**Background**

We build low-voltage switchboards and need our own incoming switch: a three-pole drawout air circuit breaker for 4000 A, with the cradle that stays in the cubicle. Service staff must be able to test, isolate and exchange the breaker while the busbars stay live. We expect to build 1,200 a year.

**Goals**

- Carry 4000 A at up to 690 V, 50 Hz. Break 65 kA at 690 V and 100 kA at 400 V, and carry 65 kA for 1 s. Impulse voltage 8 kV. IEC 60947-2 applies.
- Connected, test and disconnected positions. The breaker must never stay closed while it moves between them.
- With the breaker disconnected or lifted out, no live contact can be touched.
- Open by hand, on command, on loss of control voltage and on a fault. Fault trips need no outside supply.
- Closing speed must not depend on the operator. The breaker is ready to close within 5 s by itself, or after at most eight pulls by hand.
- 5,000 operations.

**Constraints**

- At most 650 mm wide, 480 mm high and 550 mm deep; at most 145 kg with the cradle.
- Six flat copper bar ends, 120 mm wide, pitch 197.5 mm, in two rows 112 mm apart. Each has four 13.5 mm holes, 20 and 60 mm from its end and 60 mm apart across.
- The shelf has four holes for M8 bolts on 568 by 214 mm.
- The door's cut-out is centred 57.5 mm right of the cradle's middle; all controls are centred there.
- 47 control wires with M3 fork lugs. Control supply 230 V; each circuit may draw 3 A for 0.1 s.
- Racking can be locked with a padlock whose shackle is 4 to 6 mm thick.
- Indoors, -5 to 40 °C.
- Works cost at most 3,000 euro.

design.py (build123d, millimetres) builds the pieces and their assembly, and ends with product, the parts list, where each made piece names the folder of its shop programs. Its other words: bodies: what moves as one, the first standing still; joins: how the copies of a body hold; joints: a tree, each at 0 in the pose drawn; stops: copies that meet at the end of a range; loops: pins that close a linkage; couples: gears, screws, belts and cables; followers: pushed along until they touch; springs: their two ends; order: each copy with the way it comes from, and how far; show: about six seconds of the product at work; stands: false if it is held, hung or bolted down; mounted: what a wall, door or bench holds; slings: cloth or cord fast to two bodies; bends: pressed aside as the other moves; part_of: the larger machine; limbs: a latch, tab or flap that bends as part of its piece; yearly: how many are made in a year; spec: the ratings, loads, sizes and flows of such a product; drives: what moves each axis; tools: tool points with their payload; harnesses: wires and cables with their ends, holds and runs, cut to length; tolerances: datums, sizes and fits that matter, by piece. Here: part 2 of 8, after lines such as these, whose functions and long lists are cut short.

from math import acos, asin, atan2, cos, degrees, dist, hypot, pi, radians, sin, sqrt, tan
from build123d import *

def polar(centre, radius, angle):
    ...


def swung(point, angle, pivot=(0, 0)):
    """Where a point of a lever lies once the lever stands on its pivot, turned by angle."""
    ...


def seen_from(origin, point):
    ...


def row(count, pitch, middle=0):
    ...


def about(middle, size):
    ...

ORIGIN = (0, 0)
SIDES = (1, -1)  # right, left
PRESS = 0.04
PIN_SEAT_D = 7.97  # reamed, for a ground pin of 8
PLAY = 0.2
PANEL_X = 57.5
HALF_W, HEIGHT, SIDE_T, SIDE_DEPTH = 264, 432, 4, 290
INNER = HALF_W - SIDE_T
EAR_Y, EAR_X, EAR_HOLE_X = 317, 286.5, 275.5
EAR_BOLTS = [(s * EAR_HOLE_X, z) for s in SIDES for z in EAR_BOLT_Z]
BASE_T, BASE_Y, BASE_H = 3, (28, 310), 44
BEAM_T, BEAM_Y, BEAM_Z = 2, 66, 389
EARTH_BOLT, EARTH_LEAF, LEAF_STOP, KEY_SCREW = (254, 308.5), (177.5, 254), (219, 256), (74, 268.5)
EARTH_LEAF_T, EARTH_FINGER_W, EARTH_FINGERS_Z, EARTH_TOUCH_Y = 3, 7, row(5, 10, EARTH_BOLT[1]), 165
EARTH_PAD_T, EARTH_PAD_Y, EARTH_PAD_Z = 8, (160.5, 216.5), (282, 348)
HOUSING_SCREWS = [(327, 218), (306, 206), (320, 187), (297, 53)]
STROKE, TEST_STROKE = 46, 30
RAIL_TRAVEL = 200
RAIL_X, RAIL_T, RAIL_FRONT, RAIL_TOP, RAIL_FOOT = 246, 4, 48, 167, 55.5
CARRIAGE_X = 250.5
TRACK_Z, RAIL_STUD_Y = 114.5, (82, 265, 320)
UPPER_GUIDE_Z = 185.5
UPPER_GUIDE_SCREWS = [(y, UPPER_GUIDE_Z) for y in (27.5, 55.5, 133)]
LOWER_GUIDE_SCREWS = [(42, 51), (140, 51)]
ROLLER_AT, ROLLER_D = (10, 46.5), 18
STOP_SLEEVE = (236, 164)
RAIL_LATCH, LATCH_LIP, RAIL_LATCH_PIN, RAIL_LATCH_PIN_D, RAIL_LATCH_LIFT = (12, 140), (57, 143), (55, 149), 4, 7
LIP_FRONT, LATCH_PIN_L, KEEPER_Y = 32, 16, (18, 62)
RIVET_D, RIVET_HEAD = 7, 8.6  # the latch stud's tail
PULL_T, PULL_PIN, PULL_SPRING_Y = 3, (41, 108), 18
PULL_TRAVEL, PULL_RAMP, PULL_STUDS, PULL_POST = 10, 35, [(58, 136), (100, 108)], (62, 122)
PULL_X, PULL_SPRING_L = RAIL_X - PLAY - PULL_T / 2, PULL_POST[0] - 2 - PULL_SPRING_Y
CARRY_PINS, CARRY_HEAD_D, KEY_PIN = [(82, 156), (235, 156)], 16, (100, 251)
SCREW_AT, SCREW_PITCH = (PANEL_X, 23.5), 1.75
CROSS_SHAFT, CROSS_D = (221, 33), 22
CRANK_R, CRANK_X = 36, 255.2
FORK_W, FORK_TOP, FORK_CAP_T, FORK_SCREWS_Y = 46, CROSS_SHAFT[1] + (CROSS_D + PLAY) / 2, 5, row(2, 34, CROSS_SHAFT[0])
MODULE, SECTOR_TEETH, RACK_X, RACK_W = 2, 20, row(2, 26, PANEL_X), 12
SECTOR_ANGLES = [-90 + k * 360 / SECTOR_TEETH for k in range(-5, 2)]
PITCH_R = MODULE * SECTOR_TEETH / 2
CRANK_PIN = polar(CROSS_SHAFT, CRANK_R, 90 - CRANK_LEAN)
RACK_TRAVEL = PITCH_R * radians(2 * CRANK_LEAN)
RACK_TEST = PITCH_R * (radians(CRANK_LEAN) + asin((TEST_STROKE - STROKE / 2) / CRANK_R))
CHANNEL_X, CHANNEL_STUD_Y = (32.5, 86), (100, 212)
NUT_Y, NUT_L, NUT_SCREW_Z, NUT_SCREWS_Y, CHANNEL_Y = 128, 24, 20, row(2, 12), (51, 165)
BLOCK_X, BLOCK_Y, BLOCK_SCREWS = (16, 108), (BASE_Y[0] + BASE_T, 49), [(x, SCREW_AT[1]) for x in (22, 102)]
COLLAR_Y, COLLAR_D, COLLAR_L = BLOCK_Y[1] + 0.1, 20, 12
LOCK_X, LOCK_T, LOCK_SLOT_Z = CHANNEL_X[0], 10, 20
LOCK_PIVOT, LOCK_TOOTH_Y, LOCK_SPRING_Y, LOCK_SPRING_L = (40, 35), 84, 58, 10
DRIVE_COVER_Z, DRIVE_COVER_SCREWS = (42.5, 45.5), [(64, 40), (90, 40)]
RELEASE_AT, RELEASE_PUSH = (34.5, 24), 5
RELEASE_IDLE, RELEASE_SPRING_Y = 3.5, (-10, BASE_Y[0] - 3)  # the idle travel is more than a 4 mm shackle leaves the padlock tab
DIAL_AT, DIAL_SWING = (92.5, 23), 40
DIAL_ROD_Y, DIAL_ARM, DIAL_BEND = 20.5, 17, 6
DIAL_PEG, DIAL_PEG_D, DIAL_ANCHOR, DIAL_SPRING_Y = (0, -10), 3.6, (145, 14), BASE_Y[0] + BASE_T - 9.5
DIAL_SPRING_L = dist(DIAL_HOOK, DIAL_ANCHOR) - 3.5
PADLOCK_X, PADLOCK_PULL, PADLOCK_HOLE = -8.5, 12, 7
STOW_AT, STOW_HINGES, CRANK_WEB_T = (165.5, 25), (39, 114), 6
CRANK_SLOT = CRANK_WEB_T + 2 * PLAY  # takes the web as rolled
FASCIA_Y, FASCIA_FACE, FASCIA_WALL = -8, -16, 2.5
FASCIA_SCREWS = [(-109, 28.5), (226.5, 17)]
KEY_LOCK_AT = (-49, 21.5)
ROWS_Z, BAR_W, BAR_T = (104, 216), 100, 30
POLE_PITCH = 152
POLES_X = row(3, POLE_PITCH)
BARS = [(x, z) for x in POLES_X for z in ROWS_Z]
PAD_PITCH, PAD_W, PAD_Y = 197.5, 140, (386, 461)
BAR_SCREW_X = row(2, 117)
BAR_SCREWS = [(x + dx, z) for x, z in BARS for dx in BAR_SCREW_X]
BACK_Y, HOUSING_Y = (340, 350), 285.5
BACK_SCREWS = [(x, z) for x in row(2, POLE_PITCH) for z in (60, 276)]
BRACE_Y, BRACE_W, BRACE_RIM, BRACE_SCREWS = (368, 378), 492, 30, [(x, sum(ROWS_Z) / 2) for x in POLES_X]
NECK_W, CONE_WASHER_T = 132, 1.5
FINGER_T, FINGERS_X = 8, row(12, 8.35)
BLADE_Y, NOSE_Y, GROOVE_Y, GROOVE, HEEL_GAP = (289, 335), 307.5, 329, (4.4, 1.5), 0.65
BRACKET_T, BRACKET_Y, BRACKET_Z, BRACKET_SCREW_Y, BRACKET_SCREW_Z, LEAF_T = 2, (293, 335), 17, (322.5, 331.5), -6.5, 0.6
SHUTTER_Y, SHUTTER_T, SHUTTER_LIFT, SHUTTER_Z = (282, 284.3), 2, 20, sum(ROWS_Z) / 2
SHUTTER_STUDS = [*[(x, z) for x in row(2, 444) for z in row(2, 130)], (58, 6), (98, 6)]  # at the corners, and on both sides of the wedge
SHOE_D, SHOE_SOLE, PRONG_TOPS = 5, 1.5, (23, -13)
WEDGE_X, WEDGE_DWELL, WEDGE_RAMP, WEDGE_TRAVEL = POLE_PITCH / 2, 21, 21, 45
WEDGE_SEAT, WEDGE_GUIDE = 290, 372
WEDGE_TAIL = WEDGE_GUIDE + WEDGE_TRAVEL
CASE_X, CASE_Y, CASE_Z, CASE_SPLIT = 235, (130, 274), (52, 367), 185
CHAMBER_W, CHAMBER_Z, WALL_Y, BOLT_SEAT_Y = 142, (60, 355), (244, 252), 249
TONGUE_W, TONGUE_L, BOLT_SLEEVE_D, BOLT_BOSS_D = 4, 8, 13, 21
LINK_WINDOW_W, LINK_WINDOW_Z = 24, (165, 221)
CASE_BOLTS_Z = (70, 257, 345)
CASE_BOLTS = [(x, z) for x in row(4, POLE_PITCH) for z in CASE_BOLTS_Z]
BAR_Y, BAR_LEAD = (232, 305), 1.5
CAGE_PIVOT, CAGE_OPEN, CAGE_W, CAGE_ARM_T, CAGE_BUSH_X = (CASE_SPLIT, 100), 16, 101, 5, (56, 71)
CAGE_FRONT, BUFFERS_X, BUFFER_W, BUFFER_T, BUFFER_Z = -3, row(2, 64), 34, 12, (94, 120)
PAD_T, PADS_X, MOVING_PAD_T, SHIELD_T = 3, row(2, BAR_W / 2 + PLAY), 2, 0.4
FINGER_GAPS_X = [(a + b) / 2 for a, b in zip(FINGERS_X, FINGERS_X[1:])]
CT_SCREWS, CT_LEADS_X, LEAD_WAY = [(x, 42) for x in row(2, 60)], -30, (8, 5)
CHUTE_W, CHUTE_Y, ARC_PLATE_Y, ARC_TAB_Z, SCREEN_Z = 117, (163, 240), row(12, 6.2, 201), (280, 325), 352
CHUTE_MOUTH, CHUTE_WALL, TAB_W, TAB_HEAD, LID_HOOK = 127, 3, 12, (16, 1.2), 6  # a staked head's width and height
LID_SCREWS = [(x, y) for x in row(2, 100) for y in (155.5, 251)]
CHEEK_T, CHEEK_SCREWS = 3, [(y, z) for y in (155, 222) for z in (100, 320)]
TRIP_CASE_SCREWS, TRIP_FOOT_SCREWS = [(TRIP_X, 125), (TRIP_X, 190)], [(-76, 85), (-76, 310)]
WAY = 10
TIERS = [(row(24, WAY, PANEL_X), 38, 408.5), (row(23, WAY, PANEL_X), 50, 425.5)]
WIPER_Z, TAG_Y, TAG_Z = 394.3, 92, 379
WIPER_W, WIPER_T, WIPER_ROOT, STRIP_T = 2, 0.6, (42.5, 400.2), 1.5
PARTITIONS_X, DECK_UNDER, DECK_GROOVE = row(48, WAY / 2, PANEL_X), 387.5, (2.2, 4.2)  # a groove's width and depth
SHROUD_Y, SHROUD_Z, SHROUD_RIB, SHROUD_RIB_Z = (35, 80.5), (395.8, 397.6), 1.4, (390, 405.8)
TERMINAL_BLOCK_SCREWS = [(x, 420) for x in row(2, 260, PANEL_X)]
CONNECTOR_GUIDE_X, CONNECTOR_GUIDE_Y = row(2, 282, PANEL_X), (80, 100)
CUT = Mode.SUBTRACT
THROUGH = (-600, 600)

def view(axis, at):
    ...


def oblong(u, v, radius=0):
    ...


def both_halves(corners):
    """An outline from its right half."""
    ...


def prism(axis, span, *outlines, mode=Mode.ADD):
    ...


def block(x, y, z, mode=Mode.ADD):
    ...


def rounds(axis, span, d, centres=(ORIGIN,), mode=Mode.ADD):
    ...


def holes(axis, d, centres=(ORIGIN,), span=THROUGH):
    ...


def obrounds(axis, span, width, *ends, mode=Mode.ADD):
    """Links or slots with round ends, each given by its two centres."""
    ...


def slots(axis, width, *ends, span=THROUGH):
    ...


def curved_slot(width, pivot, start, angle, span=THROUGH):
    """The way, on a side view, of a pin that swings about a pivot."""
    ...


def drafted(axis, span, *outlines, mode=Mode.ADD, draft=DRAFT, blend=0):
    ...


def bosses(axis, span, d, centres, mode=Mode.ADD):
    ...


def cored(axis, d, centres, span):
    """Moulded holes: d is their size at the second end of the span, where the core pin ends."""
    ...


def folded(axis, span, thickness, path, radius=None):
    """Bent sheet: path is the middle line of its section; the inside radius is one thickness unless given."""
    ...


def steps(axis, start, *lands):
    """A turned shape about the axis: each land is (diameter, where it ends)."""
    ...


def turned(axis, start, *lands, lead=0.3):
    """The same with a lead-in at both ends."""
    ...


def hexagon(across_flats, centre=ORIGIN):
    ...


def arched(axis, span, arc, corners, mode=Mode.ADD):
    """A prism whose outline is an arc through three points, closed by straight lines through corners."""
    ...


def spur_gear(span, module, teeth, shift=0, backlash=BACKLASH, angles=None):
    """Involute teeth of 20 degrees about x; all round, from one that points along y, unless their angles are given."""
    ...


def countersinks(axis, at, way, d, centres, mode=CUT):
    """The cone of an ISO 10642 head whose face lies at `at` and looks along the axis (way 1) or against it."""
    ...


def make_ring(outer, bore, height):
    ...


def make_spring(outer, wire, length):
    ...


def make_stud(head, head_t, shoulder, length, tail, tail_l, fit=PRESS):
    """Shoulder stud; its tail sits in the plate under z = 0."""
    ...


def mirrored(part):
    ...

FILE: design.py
def make_key_block():
    """Its groove passes only the key pin of a breaker of this rating"""
    with BuildPart() as key:
        block((-14, 0), about(KEY_SCREW[0], 16), (240, 277))
        block((-14, -9), THROUGH, about(KEY_PIN[1], 12), CUT)
        holes("x", 6, [KEY_SCREW])
    return key.part


def make_right_earth_leaf():
    """Five fingers, bent 3 mm further than they sit, press on the breaker's earth pad with 35 N each in every position.
    The two leaves' 210 mm2 of CuNi2Be (50% IACS) carry an earth fault of 39 kA for 0.5 s with a rise of 190 K"""
    mid, (y, _), span = -EARTH_LEAF_T / 2, EARTH_BOLT, (-EARTH_LEAF_T, 0)
    slope, ramp, face = 9, 35, CASE_X + CHEEK_T + EARTH_PAD_T - INNER
    knuckle = polar((face + 3 * EARTH_LEAF_T, EARTH_TOUCH_Y), 2.5 * EARTH_LEAF_T / cos(radians(slope + ramp) / 2), 180 + (ramp - slope) / 2)
    root = mid, knuckle[1] + (mid - knuckle[0]) / tan(radians(slope))
    low, high = EARTH_FINGERS_Z[0] - EARTH_FINGER_W / 2, EARTH_FINGERS_Z[-1] + EARTH_FINGER_W / 2
    (foot, shin), toe = about(EARTH_LEAF[1] + 0.5, 17), EARTH_LEAF[0] - 10
    with BuildPart() as leaf:
        folded("z", (low, high), EARTH_LEAF_T, [(mid, y + 14), root, knuckle, polar(knuckle, 12, ramp - 90)], 2 * EARTH_LEAF_T)
        prism("x", span, [(y + 14, low), (y - 10, low), (y - 10, shin, 4), (toe, shin, 3), (toe, foot, 3), (y + 14, foot, 6)])
        slots("x", EARTH_LEAF_T, *[((0, (a + b) / 2), (root[1] + 3, (a + b) / 2)) for a, b in zip(EARTH_FINGERS_Z, EARTH_FINGERS_Z[1:])])
        for d, centre in ((9, EARTH_BOLT), (6.6, EARTH_LEAF), (6.2, LEAF_STOP)):
            holes("x", d, [centre], span)
    return leaf.part


def make_left_earth_leaf():
    return mirrored(make_right_earth_leaf())


# Rails; x is measured from the side plate's inner face on the guides, and from the plate's middle on the others
UPPER_GROOVES = [(about(CARRIAGE_X + RAIL_T / 2 - INNER, RAIL_T + 2 * PLAY), floor) for floor in about(UPPER_GUIDE_Z, 8.6)]  # span, floor
LOWER_GROOVES = [((RAIL_X - PLAY - INNER, x + RAIL_T + PLAY - INNER), floor) for x, floor in ((CARRIAGE_X, RAIL_FOOT), (RAIL_X, 49.5))]


def make_upper_guide():
    """Grooved above and below, so that it serves on either side."""
    with BuildPart() as guide:
        block((-14, 0), (3, 170), about(UPPER_GUIDE_Z, 14))
        for (span, floor), mouth in zip(UPPER_GROOVES, (0, HEIGHT)):
            block(span, THROUGH, (mouth, floor), CUT)
        holes("x", 6, UPPER_GUIDE_SCREWS)
    return guide.part


def make_right_lower_guide():
    with BuildPart() as guide:
        block((-17, 0), (32, 180), (BASE_H + 0.5, 58.5))
        for span, floor in LOWER_GROOVES:  # the deeper one passes the rail's stop lug
            block(span, THROUGH, (floor, HEIGHT), CUT)
        holes("x", 6, LOWER_GUIDE_SCREWS)
    return guide.part


def make_left_lower_guide():
    return mirrored(make_right_lower_guide())


def make_carriage():
    (lip, top), edge = LATCH_LIP, RAIL_FRONT + 1
    back = CARRY_PINS[0][0] + CARRY_HEAD_D / 2 + 2
    pocket = [(edge, top + 23), (back, top + 23, 3), (back, top - 5.5, 3), (lip, top - 5.5), (lip, top), (LIP_FRONT, top, 2), (LIP_FRONT, top - 13, 3),
              (edge, top - 18), (edge, TRACK_Z + 7), (edge + 20, TRACK_Z), (edge, TRACK_Z - 7)]
    with BuildPart() as carriage:
        prism("x", about(0, RAIL_T), [(edge, RAIL_FOOT), (262, RAIL_FOOT), (272, 64), (338, 64, 3), (338, 179, 3), (222, 179), (218, 181),
                                      (edge, 181), *pocket, (edge, 100), (13, 100, 3), (13, 87, 3), (edge, 87)])
        slots("x", 8.2, ((0, TRACK_Z), (RAIL_STUD_Y[-1] - 0.1, TRACK_Z)))
        slots("x", 14.1, (STOP_SLEEVE, (STOP_SLEEVE[0] + STROKE, STOP_SLEEVE[1])))
        slots("x", 10.1, ((CRANK_PIN[0], 50), (CRANK_PIN[0], CROSS_SHAFT[1] + CRANK_R + 1)))
    return carriage.part


def make_rail():
    lug = ROLLER_AT[0] + STROKE + RAIL_TRAVEL + sqrt((ROLLER_D / 2) ** 2 - (50 - ROLLER_AT[1]) ** 2)
    noses = [corner for (y, z), half in ((RAIL_LATCH, 10), (PULL_PIN, 7))
             for corner in ((RAIL_FRONT, z + half, 2), (y - 6.5, z + half, 5), (y - 6.5, z - half, 5), (RAIL_FRONT, z - half, 2))]
    with BuildPart() as rail:
        prism("x", about(0, RAIL_T), [(RAIL_FRONT, RAIL_FOOT + 3), (RAIL_FRONT + 6, RAIL_FOOT), (lug, RAIL_FOOT), (lug, 50), (lug + 10, 50), (lug + 18, 64),
                                      (334, 64, 3), (334, RAIL_TOP, 3), (RAIL_FRONT, RAIL_TOP, 4), *noses])
        slots("x", 10.1, *[((y, z + 0.05), (y, 180)) for y, z in CARRY_PINS])
        prism("x", THROUGH, *[[(y, z), (y + 9, RAIL_TOP), (y - 9, RAIL_TOP)] for y, z in CARRY_PINS], mode=CUT)  # flared mouths
        curved_slot(RAIL_LATCH_PIN_D + PLAY, RAIL_LATCH, RAIL_LATCH_PIN, RAIL_LATCH_LIFT)
        holes("x", RIVET_D, [RAIL_LATCH])
        chamfer(rail.edges(Select.LAST).filter_by(GeomType.CIRCLE), (RIVET_HEAD - RIVET_D) / 2)  # on both faces, as the rail serves on either side
        holes("x", 6, [(y, TRACK_Z) for y in RAIL_STUD_Y])
        holes("x", 5, [PULL_PIN, *PULL_STUDS])
        holes("x", 4, [PULL_POST])
    return rail.part


def make_right_pull():
    """Grip of a rail: its first travel runs a ramp under the latch's pin, then it takes the rail along."""
    (front, upper), (rear, lower) = PULL_STUDS
    foot = polar(RAIL_LATCH_PIN, RAIL_LATCH_PIN_D / 2, PULL_RAMP - 90)
    crest = swung(seen_from(RAIL_LATCH, RAIL_LATCH_PIN), RAIL_LATCH_LIFT, RAIL_LATCH)[1] - RAIL_LATCH_PIN_D / 2
    ramp = [polar(foot, (z - foot[1]) / sin(radians(PULL_RAMP)), PULL_RAMP) for z in (crest, 145.5)]
    with BuildPart() as grip:
        prism("x", about(0, PULL_T), [(7, 77), (14, 77, 1), (14, 99, 2), (118, 99, 3), (118, 146, 3), (68, 146), (68, crest, 1), *ramp, (28, RAIL_TOP, 5), (7, RAIL_TOP)])
        folded("z", (77, RAIL_TOP), PULL_T, [(0, 8), (0, PULL_T / 2), (HALF_W - PULL_X, PULL_T / 2)])
        slots("x", 6.1, ((31, upper), (front + PULL_TRAVEL, upper)), ((rear, lower), (130, lower)))
        slots("x", 5.1, ((15, PULL_PIN[1]), (PULL_PIN[0] + PULL_TRAVEL + 2, PULL_PIN[1])))
        prism("x", THROUGH, oblong((PULL_SPRING_Y, PULL_POST[0] + PULL_TRAVEL + 4), about(PULL_POST[1], 10), 2), mode=CUT)
        holes("x", 3, [(PULL_SPRING_Y - 4.5, PULL_POST[1])])  # for the spring's hook
    return grip.part


def make_left_pull():
    return mirrored(make_right_pull())


def make_pull_stud():
    return make_stud(10, 1.5, 6, PULL_T + 2 * PLAY, 5, RAIL_T)


def make_rail_stud():
    return make_stud(14, 3, 8, 4.7, 6, RAIL_T)


def latch_stud(tail_l):
    return make_stud(11, 2, 9, 4.7, RIVET_D, tail_l, -PRESS)


def make_latch_stud():
    """Riveted flush with the rail's inner face."""
    with BuildPart() as stud:
        add(latch_stud(RAIL_T))
        with Locations((0, 0, -RAIL_T)):
            Cone(RIVET_HEAD / 2, RIVET_HEAD / 2 - 1, 1, align=(Align.CENTER, Align.CENTER, Align.MIN))
    return stud.part


def make_guide_stud():
    return make_stud(12, 1.5, 8, 3.4, 6, 3)


def make_rail_latch():
    """Its nose rides over the carriage's lip and drops behind it"""
    lip, top = seen_from(RAIL_LATCH, LATCH_LIP)
    with BuildPart() as latch:
        rounds("x", about(0, RAIL_T), 17)
        prism("x", about(0, RAIL_T), [(0, -8), (6, -8, 5), (16, top + PLAY, 5), (lip + PLAY, top + PLAY), (lip + PLAY, top - 4.5), (lip + 2, top - 4.5),
                                      (lip + 12, top + 2.5, 1), (lip + 12, top + 12, 3), (16, top + 12, 5), (5, 8, 5), (0, 8)])
        holes("x", 9.1)
        holes("x", RAIL_LATCH_PIN_D, [seen_from(RAIL_LATCH, RAIL_LATCH_PIN)])
    return latch.part


def make_latch_keeper():
    """Lies over the latch's pin in all but the disconnected position: the rails can't be freed there, nor pushed home"""
    under = RAIL_LATCH_PIN[1] + RAIL_LATCH_PIN_D / 2 + 0.6
    with BuildPart() as keeper:
        prism("x", about(0, 5), oblong(KEEPER_Y, (under, under + 12), 1))
    return keeper.part


def make_stop_sleeve():
    return make_ring(14, 6, 9.6)


def make_roller_post():
    """Hexagon post with a journal for the roller."""
    with BuildPart() as post:
        prism("z", (0, 9.8), hexagon(14))
        steps("z", 9.8, (9.95, 16.2), (9, 17.35), (9.95, 19.4))
        holes("z", 6)
    return post.part


def make_rail_roller():
    return make_ring(ROLLER_D, 10, 6)


def make_racking_screw():
    with BuildPart() as screw:
        turned("y", -4, (16, BASE_Y[0] - 0.1), (12, 170))
        prism("y", (-4, 10), hexagon(10.1), mode=CUT)
        holes("z", 5, [(0, COLLAR_Y + COLLAR_L / 2)])
    return screw.part


def make_thrust_collar():
    with BuildPart() as collar:
        turned("y", 0, (COLLAR_D, COLLAR_L))
        holes("y", 12.1)
        holes("z", 5, [(0, COLLAR_L / 2)])
    return collar.part


def make_bearing_block():
    with BuildPart() as bearing:
        block(BLOCK_X, BLOCK_Y, (6.5, DRIVE_COVER_Z[0]))
        block(about(LOCK_X, LOCK_T + 2 * PLAY), THROUGH, (LOCK_SLOT_Z, DRIVE_COVER_Z[0]), CUT)  # the lock pawl's fork
        holes("y", 12.1, [SCREW_AT])
        holes("y", 4.1, [DIAL_AT])
        holes("y", 6.6, BLOCK_SCREWS)
        holes("z", 3, DRIVE_COVER_SCREWS, (DRIVE_COVER_Z[0] - 9, DRIVE_COVER_Z[0]))
        holes("x", PIN_SEAT_D, [LOCK_PIVOT], (BLOCK_X[0], 49))
    return bearing.part


def make_buttress():
    """Ties the bearing block to a fork beside the sectors, so that the screw's thrust, 5 kN under a hand's full force, doesn't bend the cross shaft."""
    front, rear = about(CROSS_SHAFT[0], FORK_W)
    with BuildPart() as buttress:
        prism("x", about(0, 10), [(BLOCK_Y[1], BASE_T), (rear, BASE_T), (rear, FORK_TOP), (front, FORK_TOP), (front, 31, 5), (BLOCK_Y[1], 31)])
        slots("x", CROSS_D + PLAY, (CROSS_SHAFT, (CROSS_SHAFT[0], HEIGHT)))
        holes("y", 6, [(0, SCREW_AT[1])], (BLOCK_Y[1], BLOCK_Y[1] + 14))
        holes("z", 4, [(0, y) for y in FORK_SCREWS_Y], (FORK_TOP - 9, FORK_TOP))
    return buttress.part


def make_fork_cap():
    """Holds the sectors down in their racks."""
    screws = [(0, y) for y in FORK_SCREWS_Y]
    with BuildPart() as cap:
        prism("z", (0, FORK_CAP_T), oblong(about(0, 14), about(CROSS_SHAFT[0], FORK_W + 2), 2))
        holes("z", 4.5, screws)
        countersinks("z", FORK_CAP_T, 1, 4, screws)
    return cap.part


def lock_tooth(y, width):
    """The pawl's tooth or a notch for it; the flanks lean with the pawl's swing."""
    front, rear = about(y, width)
    return [(front + 0.7, 28.5), (front, 25), (rear, 25), (rear + 0.7, 28.5)]


def make_notch_bar():
    """A notch for each of the three positions."""
    with BuildPart() as bar:
        prism("x", (-LOCK_T / 2, 0), oblong((BLOCK_Y[1] + 0.5, 110), (12, 28)))
        prism("x", THROUGH, *[lock_tooth(LOCK_TOOTH_Y - at, 4.5) for at in (0, RACK_TEST, RACK_TRAVEL)], mode=CUT)
    return bar.part


def make_index_channel():
    """Carries nut, racks and notch bar; its right flange is the dial's ramp."""
    left, right = CHANNEL_X
    rise, rod = tan(radians(DIAL_SWING)), 2 / cos(radians(DIAL_SWING))
    low, high = DIAL_AT[1] - (DIAL_AT[0] - right + 3) * rise - rod, DIAL_AT[1] + (DIAL_AT[0] - right) * rise - rod
    with BuildPart() as channel:
        folded("y", CHANNEL_Y, 3, [(left + 1.5, 28), (left + 1.5, 4.5), (right - 1.5, 4.5), (right - 1.5, 28)])
        block((left + 6, right - 6), (CHANNEL_Y[1], 236), (BASE_T, BASE_T + 3))
        block((left, left + 4), (50, 100), (22, 30), CUT)
        prism("x", (right - 4, right), [(50, high), (LOCK_TOOTH_Y - RACK_TRAVEL, high), (LOCK_TOOTH_Y - 1, low), (92, low), (92, 30), (50, 30)], mode=CUT)
        slots("z", 8.1, *[((PANEL_X, y - RACK_TRAVEL - 1), (PANEL_X, y + 1)) for y in CHANNEL_STUD_Y])
        holes("x", 5.5, [(NUT_Y + y, NUT_SCREW_Z) for y in NUT_SCREWS_Y])
    return channel.part


def make_racking_nut():
    left, right = CHANNEL_X[0] + 3, CHANNEL_X[1] - 3
    with BuildPart() as nut:
        block((left, right), about(0, NUT_L), (9, 34))
        holes("y", 12, [SCREW_AT])
        for span in ((left, left + 11), (right - 11, right)):
            holes("x", 5, [(y, NUT_SCREW_Z) for y in NUT_SCREWS_Y], span)
    return nut.part


def make_rack():
    """Its pitch line lies on z = 0, with a gap at y = 0. Its plain shank stiffens the channel up to the nut."""
    flank, half = tan(radians(20)), pi * MODULE / 4 + 0.1
    root, tip = half - 1.25 * MODULE * flank, half + MODULE * flank
    with BuildPart() as rack:
        block(about(0, RACK_W), (NUT_Y + NUT_L / 2 + 1 - CROSS_SHAFT[0], 12), (BASE_T + 3 + PITCH_R - CROSS_SHAFT[1], MODULE))
        prism("x", THROUGH, *[[(y - root, -1.25 * MODULE), (y + root, -1.25 * MODULE), (y + tip, MODULE), (y - tip, MODULE)]
                              for y in (k * pi * MODULE for k in range(-6, 2))], mode=CUT)
    return rack.part


def make_sector_gear():
    """A 65 kA fault throws the breaker outward with 7 kN: 630 MPa at the roots, of the 900 at which 42CrMo4, sold quenched and tempered, yields."""
    with BuildPart() as sector:
        spur_gear(about(0, RACK_W), MODULE, SECTOR_TEETH, backlash=0.1, angles=SECTOR_ANGLES)
        holes("x", CROSS_D)
    return sector.part


def make_cross_shaft():
    with BuildPart() as shaft:
        turned("x", -HALF_W - 2.5, (CROSS_D, HALF_W + 2.5), lead=0.8)
    return shaft.part


def make_crank_arm():
    span, hub, eye = about(0, 4), 34, 22
    flank = degrees(acos((hub - eye) / 2 / CRANK_R))
    with BuildPart() as arm:
        rounds("x", span, hub)
        rounds("x", span, eye, [(CRANK_R, 0)])
        prism("x", span, [*[polar(ORIGIN, hub / 2, s * flank) for s in SIDES], *[polar((CRANK_R, 0), eye / 2, -s * flank) for s in SIDES]])
        holes("x", CROSS_D)
        holes("x", 8, [(CRANK_R, 0)])
    return arm.part


def make_crank_pin():
    with BuildPart() as pin:
        steps("z", -4, (8, 0), (10, 4.6))
        chamfer(pin.faces().sort_by(Axis.Z)[0].edges(), 1.5)  # filled by the weld
        chamfer(pin.faces().sort_by(Axis.Z)[-1].edges(), 0.3)
    return pin.part


def make_lock_pawl():
    tooth = [seen_from(LOCK_PIVOT, c) for c in lock_tooth(LOCK_TOOTH_Y, 4)]
    span, (pocket, floor) = about(0, LOCK_T), seen_from(LOCK_PIVOT, (LOCK_SPRING_Y, DRIVE_COVER_Z[0] - LOCK_SPRING_L))
    with BuildPart() as pawl:
        rounds("x", span, 14)
        prism("x", span, [(-3, 0.5), (-3, -10), (5, -6.5), *tooth, (tooth[-1][0], 0.5, 2)])
        obrounds("x", span, 6, ((4, -4), (-1, -11)))  # the heel that the release button pushes
        holes("x", 8.1)
        holes("z", 4.2, [(0, pocket)], (floor, 1))
    return pawl.part


def make_release_button():
    with BuildPart() as button:
        steps("y", -30, (10, FASCIA_FACE + FASCIA_WALL), (13, RELEASE_SPRING_Y[0]), (9, RELEASE_SPRING_Y[1] - PADLOCK_PULL), (6, LOCK_PIVOT[0] - 4 - RELEASE_IDLE))
        fillet(button.edges().sort_by(Axis.Y)[0], 1)
    return button.part


def make_padlock_tab():
    """Pulled out, it shows its padlock hole and blocks the release button."""
    with BuildPart() as tab:
        folded("z", (8, 36), 3, [(PADLOCK_X, FASCIA_FACE - 1), (PADLOCK_X, BASE_Y[0] - 1.5), (42, BASE_Y[0] - 1.5)])
        holes("y", 6.4, [RELEASE_AT])
        holes("y", 11, BLOCK_SCREWS[:1])
        holes("x", PADLOCK_HOLE, [(FASCIA_FACE + PADLOCK_PULL - PADLOCK_HOLE / 2, 22)])
    return tab.part


def make_dial():
    with BuildPart() as dial:
        steps("y", -13.2, (25, -11.2))
        bosses("y", (-11.2, BASE_Y[0] - PLAY), 7.2, [ORIGIN])
        bosses("y", (-11.2, BASE_Y[0] - 2 * PLAY), DIAL_PEG_D, [DIAL_PEG])  # for the spring that keeps the rod on its ramp
        drafted("y", (-11.2, DIAL_SPRING_Y - 2.5), oblong(about(0, 2), (DIAL_PEG[1], -2.5)))
        prism("y", (-14.5, -13.2), [(3, -1.2), (10.5, -0.5), (10.5, 0.5), (3, 1.2)])  # pointer
        holes("y", 4.1, span=(DIAL_ROD_Y, BASE_Y[0]))
        bosses("y", (DIAL_ROD_Y, -11.2), 4.1, [ORIGIN], CUT)
    return dial.part


def make_dial_rod():
    with BuildPart() as rod:
        with BuildLine():
            FilletPolyline((0, DIAL_ROD_Y), (0, LOCK_TOOTH_Y), (-DIAL_ARM, LOCK_TOOTH_Y), radius=DIAL_BEND)
        with BuildSketch(view("y", DIAL_ROD_Y)):
            Circle(2)
        sweep()
    return rod.part


def make_dial_spring():
    return make_spring(4, 0.4, DIAL_SPRING_L)


def make_drive_cover():
    under, top = DRIVE_COVER_Z
    with BuildPart() as cover:
        folded("x", (-2, 121), top - under, [(33, (under + top) / 2), (180, (under + top) / 2), (180, BASE_T)])
        block(BLOCK_X, (175, 185), (0, 32), CUT)
        block(about(INTERLOCK_CAM_X + PLAY / 2, 3 + PLAY), (INTERLOCK_Y - STROKE - PLAY, INTERLOCK_Y + PLAY), DRIVE_COVER_Z, CUT)
        holes("z", 3.4, DRIVE_COVER_SCREWS)
        countersinks("z", top, 1, 3, DRIVE_COVER_SCREWS)
    return cover.part


INTERLOCK_X, INTERLOCK_Y, INTERLOCK_LIFT, INTERLOCK_SPARE, INTERLOCK_STUDS = 10.3, 107, 4.5, 2, [(107, 68), (76, 245)]
INTERLOCK_ROLLER_D, INTERLOCK_CLEAR, INTERLOCK_CAM_X = 8, 0.6, INTERLOCK_X - 3.15  # at rest the roller hangs so far over the drive cover
INTERLOCK_ROLLER = INTERLOCK_Y, DRIVE_COVER_Z[1] + INTERLOCK_CLEAR + INTERLOCK_ROLLER_D / 2


def make_interlock_cam():
    """Its two humps lift the interlock slide's roller between the three positions; its foot is a tenon in the drive cover."""
    stations, crest, foot = (-STROKE, -TEST_STROKE, 0), INTERLOCK_CLEAR + INTERLOCK_LIFT, DRIVE_COVER_Z[0] - DRIVE_COVER_Z[1]
    humps = [c for a, b in zip(stations, stations[1:]) for c in ((a + 1.5, 0), (a + 7.5, crest), (b - 7.5, crest), (b - 1.5, 0))]
    with BuildPart() as cam:
        prism("x", about(0, 3), [(-STROKE, foot), (-STROKE, 0), *humps, (0, 0), (0, foot)])
    return cam.part


def make_crank_grip():
    with BuildPart() as grip:
        rounds("y", (-57, 6), 18)
        chamfer(grip.edges().sort_by(Axis.Y)[0], 1)
        block(THROUGH, (-6.05, 6), about(0, CRANK_SLOT), CUT)
        holes("z", 4)
    return grip.part


def make_crank_web():
    length = STOW_HINGES[1] - STOW_HINGES[0]
    with BuildPart() as web:
        prism("z", about(0, CRANK_WEB_T), [(-6, -6), (6, -6, 5.9), (6, length + 6), (-6, length + 6, 5.9)])
        holes("z", 4.1, [ORIGIN, (0, length)])
    return web.part


def make_crank_shank():
    with BuildPart() as shank:
        turned("y", -6, (18, 72), (11.4, 86), lead=0.5)
        prism("y", (72, 86), *[[swung(c, 60 * k) for c in oblong((-5, 5), (5, 7))] for k in range(6)], mode=CUT)  # hexagon, 10 across flats
        block(THROUGH, (-6, 6.05), about(0, CRANK_SLOT), CUT)
        holes("z", 4)
    return shank.part


def make_fascia():
    back, wall, face = BASE_Y[0], FASCIA_WALL, FASCIA_FACE
    shell = lambda w: [(-141 + w, w), (259 - w, w), (259 - w, 37.3 - w), (239 - w, 37.3 - w), (239 - w, 43.5 - w), (-121 + w, 43.5 - w),
                       (-121 + w, 37.3 - w), (-141 + w, 37.3 - w)]
    panel = lambda w: oblong(about(PANEL_X, 312 - 2 * w), (2.6 + w, 40.8 - w), 1)
    wells = lambda w: (oblong((-31 - w, -5.5 + w), (7 - w, 37 + w), 1), oblong((130 - w, 180 + w), (12.5 - w, 37 + w), 3))
    with BuildPart() as fascia:
        drafted("y", (back, FASCIA_Y), shell(0))
        drafted("y", (FASCIA_Y, face), panel(0))
        drafted("y", (back, FASCIA_Y + wall), shell(wall), mode=CUT, blend=0.8)
        drafted("y", (FASCIA_Y + wall, face + wall), panel(wall), mode=CUT, blend=0.8)
        drafted("y", (face + wall, -1.5), *wells(2))  # finger wells at the padlock tab and the crank
        drafted("y", (face, -4), wells(0)[0], mode=CUT)
        drafted("y", (face, -4), wells(0)[1], mode=CUT, blend=2.5)
        bosses("y", (face + wall, -6.5), 30, [KEY_LOCK_AT])  # blank seat for a key lock
        bosses("y", (face, -9), 25, [KEY_LOCK_AT], CUT)
        bosses("y", (face + wall, 4), 24, [SCREW_AT])
        bosses("y", (face, 4), 20, [SCREW_AT], CUT)
        bosses("y", (FASCIA_Y + wall, back), 19, FASCIA_SCREWS)
        bosses("y", (FASCIA_Y, back - 3), 14.5, FASCIA_SCREWS, CUT)
        holes("y", 5.5, FASCIA_SCREWS)
        holes("y", 10.3, [RELEASE_AT])
        holes("y", 18.3, [STOW_AT])
        block(about(PADLOCK_X, 3.4), (-5, 0), (7.8, 36.2), CUT)
        arched("y", (face, face + wall), [polar(DIAL_AT, 11.5, a) for a in (-90, 0, 90)], [], CUT)
        slots("y", 1.4, *[(polar(DIAL_AT, 13.5, a), polar(DIAL_AT, 16, a)) for a in row(3, DIAL_SWING)], span=(face, face + 0.4))
    return fascia.part


def make_warning_label():
    with BuildPart() as label:
        prism("y", (-0.2, 0), oblong((-35, 11), (-16, 14), 1))
        holes("y", 13)
    return label.part


# Rear contacts
def rear_terminal(corners, offset):
    """Its pad takes bar end 120: four holes of 13.5, 20 and 60 from the end, 60 across."""
    with BuildPart() as terminal:
        prism("z", about(0, BAR_T), [(-BAR_W / 2, BACK_Y[1]), (-BAR_W / 2, NOSE_Y), (BAR_W / 2, NOSE_Y), (BAR_W / 2, BACK_Y[1]), *corners])
        holes("z", 13.5, [(x, PAD_Y[1] - y) for x in row(2, 60, offset) for y in (20, 60)])
        prism("x", THROUGH, *[oblong(about(GROOVE_Y, GROOVE[0]), about(s * BAR_T / 2, 2 * GROOVE[1])) for s in SIDES], mode=CUT)  # the blades' seats
        holes("y", 6, [(x, 0) for x in BAR_SCREW_X], (BACK_Y[1], BACK_Y[1] + 17))
        for s in SIDES:
            holes("x", 4, [(y, z) for y in BRACKET_SCREW_Y for z in row(2, BAR_T + 2 * BRACKET_SCREW_Z)], (s * BAR_W / 2, s * (BAR_W / 2 - 10)))
    return terminal.part


def make_middle_terminal():
    return rear_terminal(both_halves([(NECK_W / 2, BACK_Y[1]), (NECK_W / 2, PAD_Y[0] - 8, 11), (PAD_W / 2, PAD_Y[0]), (PAD_W / 2, PAD_Y[1], 3)]), 0)


def make_outer_terminal():
    offset = PAD_PITCH - POLE_PITCH
    (near, far), neck = about(offset, PAD_W), NECK_W / 2
    return rear_terminal([(neck, BACK_Y[1]), (neck, PAD_Y[0] - 20, 11), (86, PAD_Y[0], 11), (far, PAD_Y[0], 3), (far, PAD_Y[1], 3), (near, PAD_Y[1], 3),
                          (near, 406, 11), (-neck, 366, 8), (-neck, BACK_Y[1])], offset)


def make_bridge_blade():
    """Bridges the breaker's bar and the rear terminal, whose faces lie on z = 0.
    With the bar out, its heel lands on the terminal in front of the spring, and its land sinks 1.2 mm only"""
    front, rear = BLADE_Y
    key = about(GROOVE_Y, 4)
    with BuildPart() as blade:
        prism("x", about(0, FINGER_T), [(front + 0.5, 3.5), (front + 5, 0, 8), (front + 8, 0), (front + 12, 2.5), (NOSE_Y - 2.5, 2.5), (NOSE_Y + 0.5, HEEL_GAP),
                                        (322, HEEL_GAP), (323, 0), (key[0], 0), (key[0], -1.4), (key[1], -1.4), (key[1], 0), (rear, 0), (rear, 13),
                                        (319, 13), (316, 11.5), (308, 11.5), (305, 13), (front + 2, 13, 2)])
    return blade.part


def make_cluster_spring():
    """One bowed leaf for each blade, pressed 1.3 flatter than it is free: 48 N"""
    (front, rear), foot, crown = BRACKET_Y, BRACKET_Z - LEAF_T / 2, 11.5 + LEAF_T / 2
    with BuildPart() as comb:
        folded("x", about(0, 96), LEAF_T, [(front, foot), (296, foot), (309, crown), (315, crown), (328, foot), (rear, foot)], 2.5)
        prism("z", THROUGH, *[oblong(about(x, 1), (290, 329.5)) for x in FINGER_GAPS_X], mode=CUT)
    return comb.part


def make_cluster_bracket():
    """Two flanges stiffen its back. Its legs keep the blades in line, and are cut away where the breaker's bar comes in"""
    (front, rear), leg, back = BRACKET_Y, (BAR_W + BRACKET_T) / 2, BRACKET_Z + BRACKET_T / 2
    first, second, foot = front - 1.5 * BRACKET_T, rear + 1.5 * BRACKET_T, -14
    with BuildPart() as bracket:
        folded("y", (front + 1, rear - 1), BRACKET_T, [(-leg, foot), (-leg, back), (leg, back), (leg, foot)])
        folded("x", about(0, 92), BRACKET_T, [(first, back + 11), (first, back), (second, back), (second, back + 11)])
        for s in SIDES:
            prism("x", about(s * leg, BRACKET_T), [(rear - 1, foot), (rear + 3, foot), (rear + 3, 6), (rear - 1, 10)])
        prism("x", THROUGH, [(front, 3), (BAR_Y[1] + 7, 3, 3), (BAR_Y[1] + 7, foot), (front, foot)], mode=CUT)
        holes("x", 4.2, [(y, BRACKET_SCREW_Z) for y in BRACKET_SCREW_Y])
    return bracket.part


def bar_windows(room, radius=0, bars=BARS):
    return [oblong(about(x, BAR_W + room), about(z, BAR_T + room), radius) for x, z in bars]


def make_rear_housing():
    front, back = BACK_Y
    with BuildPart() as housing:
        drafted("y", BACK_Y, both_halves([(282, 44), (282, 76), (HALF_W, 96, 3), (HALF_W, 233, 3), (282, 253), (282, 314)]))
        drafted("y", (front, EAR_Y + SIDE_T), *[oblong(about(s * 275, 14), z) for s in SIDES for z in ((44, 74), (255, 314))])
        drafted("y", (back, back + 12), *[oblong(about(0, 440), about(z, 6)) for z in (60, 136, 184, 260, 300)])
        drafted("y", (back, BRACE_Y[0]), *[oblong(about(x, 6), about(z, 56)) for x in row(2, POLE_PITCH) for z in ROWS_Z])  # phase barriers
        drafted("y", (back, back + 10), *[oblong(about(x, 4), ROWS_Z) for x in row(2, POLE_PITCH)])
        drafted("y", (back, WEDGE_GUIDE), oblong(about(WEDGE_X, 14), about(SHUTTER_Z, 16), 2))
        drafted("y", (front, WEDGE_GUIDE), oblong(about(WEDGE_X, 6), about(SHUTTER_Z, 7)), mode=CUT)
        bosses("y", (back, BRACE_Y[0]), 12, BRACE_SCREWS)
        cored("y", 3.85, BRACE_SCREWS, (BRACE_Y[0], BRACE_Y[0] - 14))
        drafted("y", BACK_Y, *bar_windows(0.4), mode=CUT)
        cored("y", 6.6, BAR_SCREWS, (back, front))
        cored("y", 6.4, EAR_BOLTS, (back, EAR_Y + SIDE_T))
        cored("y", 13, BACK_SCREWS, (back + 13, back))
        cored("y", 5.2, BACK_SCREWS, (back, front))
    return housing.part


def make_terminal_brace():
    """Ties the two rows together behind the housing: their repulsion in a fault bears on its windows' outer edges, not on the terminal bolts"""
    (low, high), neck, flare = ROWS_Z, NECK_W / 2 + 2.5, NECK_W / 2 + 15
    spans = [(-POLE_PITCH - flare, neck - POLE_PITCH), (-neck, neck), (POLE_PITCH - neck, POLE_PITCH + flare)]
    levels = [(low - BAR_T / 2, low + BAR_T / 2 + 0.3), (high - BAR_T / 2 - 0.3, high + BAR_T / 2)]
    with BuildPart() as brace:
        prism("y", BRACE_Y, oblong(about(0, BRACE_W), (levels[0][0] - BRACE_RIM, levels[1][1] + BRACE_RIM), 12))
        prism("y", THROUGH, *[oblong(x, z, 2.2) for x in spans for z in levels], oblong(about(WEDGE_X, 18), about(SHUTTER_Z, 19), 2.2), mode=CUT)
        slots("y", 13, *[((x, z), (x, 0)) for x, z in BACK_SCREWS if z < low])
        holes("y", 5.5, BRACE_SCREWS)
    return brace.part

def make_contact_housing():
    """Six cells round the clusters, open to the rear"""
    back, floor = BACK_Y[0], HOUSING_Y + 3
    studs = [(x, SHUTTER_Z + z) for x, z in SHUTTER_STUDS]
    with BuildPart() as housing:
        drafted("y", (back, HOUSING_Y), oblong(about(0, 464), (46, 286), 4))
        prism("x", about(0, 2 * INNER), *[[(back, a), (back, b), (HOUSING_Y, b - 0.6), (HOUSING_Y, a + 0.6)] for a, b in ((46.5, 59.5), (180, 225.5))])  # lugs
        drafted("y", (back, floor), *[oblong(about(x, 136), z, 4) for x in POLES_X for z in ((54, 156), (164, 278))], mode=CUT)
        drafted("y", (back, floor), *[oblong(about(s * 238, 18), (187, 219), 3) for s in SIDES], mode=CUT)
        drafted("y", (back, floor), *[oblong(about(x, 11.6), about(SHUTTER_Z, 190), 2) for x in row(2, POLE_PITCH)], mode=CUT)
        prism("y", (HOUSING_Y, floor), *bar_windows(4, 2), oblong(about(WEDGE_X, 5.4), about(SHUTTER_Z, 92)), mode=CUT)
        holes("y", 10.6, [(WEDGE_X, SHUTTER_Z)])
        cored("y", 3.85, BACK_SCREWS, (back, back - 14))
        bosses("y", (floor, floor + 8), 12, studs)
        holes("y", 6, studs, (HOUSING_Y, HOUSING_Y + 6.5))
        for s in SIDES:
            cored("x", 4.2, HOUSING_SCREWS, (s * INNER, s * (INNER - 14)))
    return housing.part


def shutter(lift, opening):
    """It rests on one prong of the wedge, which passes through the opening"""
    with BuildPart() as plate:
        prism("y", about(0, SHUTTER_T), oblong(about(0, 464), about(0, 196), 4))
        prism("y", THROUGH, *bar_windows(6, 3, [(x, z - SHUTTER_Z) for x, z in BARS]), [(WEDGE_X + x, z) for x, z in opening], mode=CUT)
        slots("y", 8.2, *[((x, z), (x, z - lift)) for x, z in SHUTTER_STUDS])
    return plate.part


def make_front_shutter():
    return shutter(SHUTTER_LIFT, oblong(about(0, 11.5), (-65, PRONG_TOPS[0] + SHOE_SOLE)))


def make_rear_shutter():
    edge, sill = PRONG_TOPS[1] + SHOE_SOLE, PRONG_TOPS[1] - 10.5
    return shutter(-SHUTTER_LIFT, [(-6, 70), (12, 70), (12, sill), (-6, sill), (-6, edge), (5, edge), (5, -7), (-6, -7)])


def make_shutter_stud():
    return make_stud(14, 2.5, 8, 4.7, 6, 6, -0.1)


def make_shutter_shoe():
    """Sits on the edge by which a shutter rides on the wedge, so that laminate doesn't grind on laminate"""
    with BuildPart() as shoe:
        rounds("x", about(0, 4.6), SHOE_D)
        block(THROUGH, about(0, SHUTTER_T), (SHOE_SOLE - SHOE_D / 2, SHOE_D), CUT)
        block(THROUGH, THROUGH, (1.6, SHOE_D), CUT)
    return shoe.part


def make_shutter_wedge():
    """The entering breaker pushes it back. Its upper prong carries the front shutter, and its lower one, in a close slot, leads the rear shutter
    both ways; both end level, so that a shut shutter can't be slid open"""
    nose, tail, lift, (high, low) = CASE_Y[1], WEDGE_TAIL, SHUTTER_LIFT, PRONG_TOPS
    upper, lower = SHUTTER_Y[0] + SHUTTER_T / 2 + WEDGE_DWELL, SHUTTER_Y[1] - SHUTTER_T / 2 + WEDGE_DWELL
    end = SHUTTER_Y[1] + WEDGE_TRAVEL + 3
    with BuildPart() as wedge:
        prism("x", about(0, 5), [(nose, low - 8), (lower, low - 8), (lower + WEDGE_RAMP + 2, low - 10 - lift), (end, low - 10 - lift), (end, low - lift),
                                 (lower + WEDGE_RAMP, low - lift), (lower, low), (nose + 6, low),
                                 (nose + 6, -5), (WEDGE_SEAT, -5), (WEDGE_SEAT, -3), (tail + 7, -3), (tail + 7, 3), (WEDGE_SEAT, 3), (WEDGE_SEAT, 5),
                                 (nose + 6, 5), (nose + 6, high - 8), (upper, high - 8), (upper + WEDGE_RAMP, high - 8 + lift), (end, high - 8 + lift),
                                 (end, high + lift), (upper + WEDGE_RAMP, high + lift), (upper, high), (nose, high)])
        holes("x", 3, [(tail + 1.5, 0)])
    return wedge.part


# Control terminals
def strip_slots(xs, y):
    return [oblong(about(x, 7 - PRESS), (y, y + 1.5)) for x in xs]


def make_terminal_block():
    """Three hollow steps, open to the rear and below."""
    width, foot = 24 * WAY + 3, 394.8
    treads = ((33, 403.3, 2), (39.5, 418.2, 2.5), (51.5, 433, 2.5))  # front, top, riser
    with BuildPart() as body:
        for front, top, _ in treads:
            drafted("y", (BEAM_Y, front), oblong(about(PANEL_X, width), (foot, top)))
        for (xs, y, _), z in zip(TIERS, ((402, 416), (417, 432.5))):
            drafted("y", (y + 1.5, y - 2.5), *[oblong(about(x, 1.8), z) for x in row(len(xs) + 1, WAY, PANEL_X)])  # barriers
        drafted("y", (BEAM_Y, BEAM_Y - 4), oblong(about(PANEL_X, 280), (406, 433), 3))  # ears
        for front, top, riser in treads:
            drafted("y", (BEAM_Y, front + riser), oblong(about(PANEL_X, width - 4), (foot - 5, top - 2)), mode=CUT)
        for xs, y, z in TIERS:
            prism("z", (foot, z), *strip_slots(xs, y), mode=CUT)
            holes("y", 3.4, [(x, z) for x in xs], (y + 1.5, y + 4))
        holes("y", 5.5, TERMINAL_BLOCK_SCREWS)
    return body.part


def terminal_strip(y, z, toe, side):
    """Tapped head, and a foot that ends at the toe, under (side -1) or over the root of its wiper."""
    mid, foot = y + STRIP_T / 2, WIPER_ROOT[1] + side * (STRIP_T + WIPER_T) / 2
    with BuildPart() as strip:
        folded("x", about(0, WIPER_W), STRIP_T, [(mid, z), (mid, foot), (toe, foot)])
        block(about(0, 7), (y, y + STRIP_T), (max(z - 10, 401.6), z + 4))
        holes("y", 3, [(0, z)])
    return strip.part


def make_lower_terminal_strip():
    return terminal_strip(*TIERS[0][1:], 47, -1)


def make_upper_terminal_strip():
    return terminal_strip(*TIERS[1][1:], WIPER_ROOT[0], 1)


def make_wiper():
    """Leaf contact: its nose stands 2 lower when free, presses with 1.5 N, and follows a blade that is 1.2 high or low.
    Disconnected, it lies on the connector's bare deck, over 3.5 from the blade"""
    nose = WIPER_Z + WIPER_T / 2
    with BuildPart() as wiper:
        folded("x", about(0, WIPER_W), WIPER_T, [WIPER_ROOT, (63, WIPER_ROOT[1]), (71, nose), (73.5, nose), (76.5, nose + 2)], 1.3)
    return wiper.part


def make_wiper_shroud():
    """Closes the terminal block from below. Each wiper hangs in a cell of its own, whose ribs stand 2.3 below its free nose and run in the connector's grooves"""
    (front, rear), (under, top), (low, high), width = SHROUD_Y, SHROUD_Z, SHROUD_RIB_Z, 24 * WAY - 1.8
    nose, half = BEAM_Y - 6, SHROUD_RIB / 2
    with BuildPart() as shroud:
        drafted("z", SHROUD_Z, oblong(about(PANEL_X, width), SHROUD_Y))
        drafted("z", (under, 400.9), oblong(about(PANEL_X, width), (front, front + 1.8)))
        drafted("z", (top, under), oblong((PARTITIONS_X[0], PARTITIONS_X[-1]), (nose + 2, rear - 2)), mode=CUT)
        drafted("z", (under, high), *[oblong(about(x, SHROUD_RIB), (WIPER_ROOT[0], rear - 0.5)) for x in PARTITIONS_X])
        drafted("z", (under, low), *[[(x + dx, y) for dx, y in both_halves([(0.3, nose), (half, nose + 2), (half, rear - 0.5)])] for x in PARTITIONS_X])
    return shroud.part


def make_connector_guide():
    """Its long side centres the connector within 0.3 before the blades reach their wipers, and keeps fingers off them"""
    top, bottom, floor = HEIGHT - BEAM_T, 376, 416
    screws = [(0, y - sum(CONNECTOR_GUIDE_Y) / 2) for y in CONNECTOR_GUIDE_Y]
    hollow = lambda side: [(side, -12, 1.5), (15, -12, 6), (15, 12, 6), (side, 12, 1.5)]
    with BuildPart() as guide:
        drafted("z", (top, bottom), [(-4.3, -14.5), (14.6, -14.5), (17.6, -9), (17.6, 9), (14.6, 14.5), (-4.3, 14.5)])
        drafted("z", (bottom, floor - 3), hollow(-1.7), mode=CUT, blend=0.7)
        drafted("z", (bottom, 386), oblong((-10, 8.5), about(0, 40)), mode=CUT)
        drafted("z", (top, floor), hollow(4.3), oblong(about(0, 4), about(0, 12), 1.2), mode=CUT, blend=0.7)
        cored("z", 3.25, screws, (top, floor))
    return guide.part


# Pole case and contacts
def case_joint(room, mode):
    """The rear half's tongues along every wall and sleeves round every bolt, or their room in the front half:
    the way through the joint is 26 from phase to phase and 14 to a bolt."""
    span, height = (CASE_SPLIT, CASE_SPLIT - TONGUE_L - room), (CASE_Z[0] - 1, CASE_Z[1] + 1)
    with BuildPart() as joint:
        drafted("y", span, *[oblong(about(x, TONGUE_W + 2 * room), height) for x in row(2, POLE_PITCH)],
                *[oblong(about(s * CASE_X, 12 + 2 * room), height) for s in SIDES])
        bosses("y", span, BOLT_SLEEVE_D + 2 * room, CASE_BOLTS)
        block(about(0, 2 * CASE_X), THROUGH, CASE_Z, Mode.INTERSECT)
    add(joint.part, mode=mode)


def case_half(outside, floor):
    """Three chambers, open at the split; slides form the sides and the top, with their screw holes."""
    inward, rear = (floor, CASE_SPLIT), outside > CASE_SPLIT
    with BuildPart() as case:
        block(about(0, 2 * CASE_X), sorted((outside, CASE_SPLIT)), CASE_Z)
        drafted("y", (CASE_SPLIT, floor), *[oblong(about(x, CHAMBER_W), CHAMBER_Z, 4) for x in POLES_X], mode=CUT)
        bosses("y", inward, BOLT_BOSS_D, CASE_BOLTS)
        block(about(0, 2 * CASE_X), THROUGH, CASE_Z, Mode.INTERSECT)
        case_joint(*((0, Mode.ADD) if rear else (PLAY, CUT)))
        drafted("y", inward, *[oblong(about(x + s * 69.5, 8), about(CAGE_PIVOT[1], 20), 2) for x in POLES_X for s in SIDES])  # seats of the cage bushes
        drafted("y", inward, *[oblong(about(s * 224, 10), about(CHEEK_SCREWS[1][1], 14), 2) for s in SIDES])
        bosses("y", (outside, CASE_SPLIT + (11 if rear else -13)), 9, [(x, CAGE_PIVOT[1]) for x in row(2, POLE_PITCH)], CUT)  # cored from outside
        for x in POLES_X:
            holes("x", 14, [CAGE_PIVOT], about(x, 2 * CAGE_BUSH_X[1]))
        drafted("z", (CASE_Z[1], CHAMBER_Z[1] - 2), *[oblong(about(x, CHUTE_MOUTH), (CHUTE_Y[0] - 0.5, CHUTE_Y[1] + 0.5)) for x in POLES_X], mode=CUT)
        cored("y", 6.4, CASE_BOLTS, (CASE_SPLIT - TONGUE_L, min(outside, BOLT_SEAT_Y)))
        cored("z", 3.4, [(x + dx, y) for x in POLES_X for dx, y in LID_SCREWS], (CASE_Z[1], CASE_Z[1] - 10))
        for s in SIDES:
            cored("x", 3.85, CHEEK_SCREWS, (s * CASE_X, s * (CASE_X - 13.5)))
        prism("y", THROUGH, *[oblong(about(x + CT_LEADS_X, LEAD_WAY[0]), (CASE_Z[0], CASE_Z[0] + LEAD_WAY[1])) for x in POLES_X], mode=CUT)  # ways for the transformers' leads
    return case.part


def make_front_case():
    """A duct round each link's window reaches to 2.5 from the open cage, which shuts it against the arc's gas."""
    with BuildPart() as ducts:
        drafted("y", (CASE_Y[0] + 6, 165), *[oblong(about(x, LINK_WINDOW_W + 5.6), (LINK_WINDOW_Z[0] - 3.5, LINK_WINDOW_Z[1] + 10), 2) for x in POLES_X])
        prism("x", THROUGH, [swung(c, CAGE_OPEN, CAGE_PIVOT) for c in oblong((CAGE_FRONT - 2.5, 30), (40, 150))], mode=CUT)
    with BuildPart() as seats:
        drafted("y", (CASE_Y[0] + 6, 147), *[oblong(about(x + dx, BUFFER_W + 2), (185, 212.5), 1) for x in POLES_X for dx in BUFFERS_X])
        prism("x", THROUGH, [swung(c, CAGE_OPEN, CAGE_PIVOT) for c in oblong((CAGE_FRONT - BUFFER_T, 0), (80, 130))], mode=CUT)
    with BuildPart() as case:
        add(case_half(CASE_Y[0], CASE_Y[0] + 6))
        add(seats.part)  # for the buffers
        add(ducts.part)
        drafted("y", (CASE_SPLIT, CASE_Y[0]), *[oblong(about(x, LINK_WINDOW_W), LINK_WINDOW_Z, 3) for x in POLES_X], mode=CUT)  # the links pass here
        drafted("y", (CASE_Y[0], CASE_Y[0] + 5.5), *[oblong(about(x, 9), about(LINK_WINDOW_Z[1], 12), 1) for x in POLES_X], mode=CUT)
        cored("y", 3.35, TRIP_FOOT_SCREWS, (CASE_Y[0], CASE_Y[0] + 13))
    return case.part


def make_buffer():
    """Two for each cage; the six take the 10 J of an opening in 2 mm."""
    with BuildPart() as buffer:
        prism("y", (CAGE_FRONT - BUFFER_T, CAGE_FRONT), oblong(about(0, BUFFER_W), BUFFER_Z, 3))
    return buffer.part


def make_rear_case():
    pockets = [both_halves([(CHAMBER_W / 2, *corner) for corner in ends]) for ends in (((60, 24), (157, 2)), ((163, 2), (254, 16)), ((260, 16), (355, 24)))]
    with BuildPart() as case:
        add(case_half(CASE_Y[1], WALL_Y[0]))
        drafted("y", (CASE_Y[1], WALL_Y[1]), *[[(x + dx, *rest) for dx, *rest in pocket] for x in POLES_X for pocket in pockets], mode=CUT)
        drafted("y", WALL_Y, *bar_windows(0.6), mode=CUT)
        bosses("y", (CASE_Y[1], BOLT_SEAT_Y), 13, [(x, z) for x, z in CASE_BOLTS if abs(x) < POLE_PITCH], CUT)
        drafted("y", (CASE_Y[1], BOLT_SEAT_Y), *[oblong(about(s * CASE_X, 27), about(z, 13), 6) for s in SIDES for z in CASE_BOLTS_Z], mode=CUT)
        cored("y", 6.5, BAR_SCREWS, WALL_Y[::-1])
        countersinks("y", WALL_Y[1], 1, 6, BAR_SCREWS)
        cored("y", 2.8, [(x + dx, ROWS_Z[0] + dz) for x in POLES_X for dx, dz in CT_SCREWS], (WALL_Y[1], WALL_Y[0] + 1.2))
        drafted("z", (CASE_Z[0], 62), *[oblong(about(x + CT_LEADS_X, 10), (WALL_Y[1], CASE_Y[1] + 1)) for x in POLES_X], mode=CUT)
    return case.part


def make_pole_bar():
    front, tip = BAR_Y
    with BuildPart() as bar:
        prism("z", about(0, BAR_T), both_halves([(65, front), (65, WALL_Y[0]), (BAR_W / 2, WALL_Y[0]), (BAR_W / 2, tip)]))
        chamfer(bar.edges().filter_by(Axis.X).group_by(Axis.Y)[-1], BAR_LEAD)
        holes("y", 6, [(x, 0) for x in BAR_SCREW_X])
    return bar.part


def contact_bar(width, height):
    with BuildPart() as bar:
        block(about(0, width), (-PAD_T, 0), about(0, height))
    return bar.part


def make_fixed_pad():
    return contact_bar(BAR_W / 2 - PLAY, 20)


def make_arcing_bar():
    return contact_bar(30, 10)
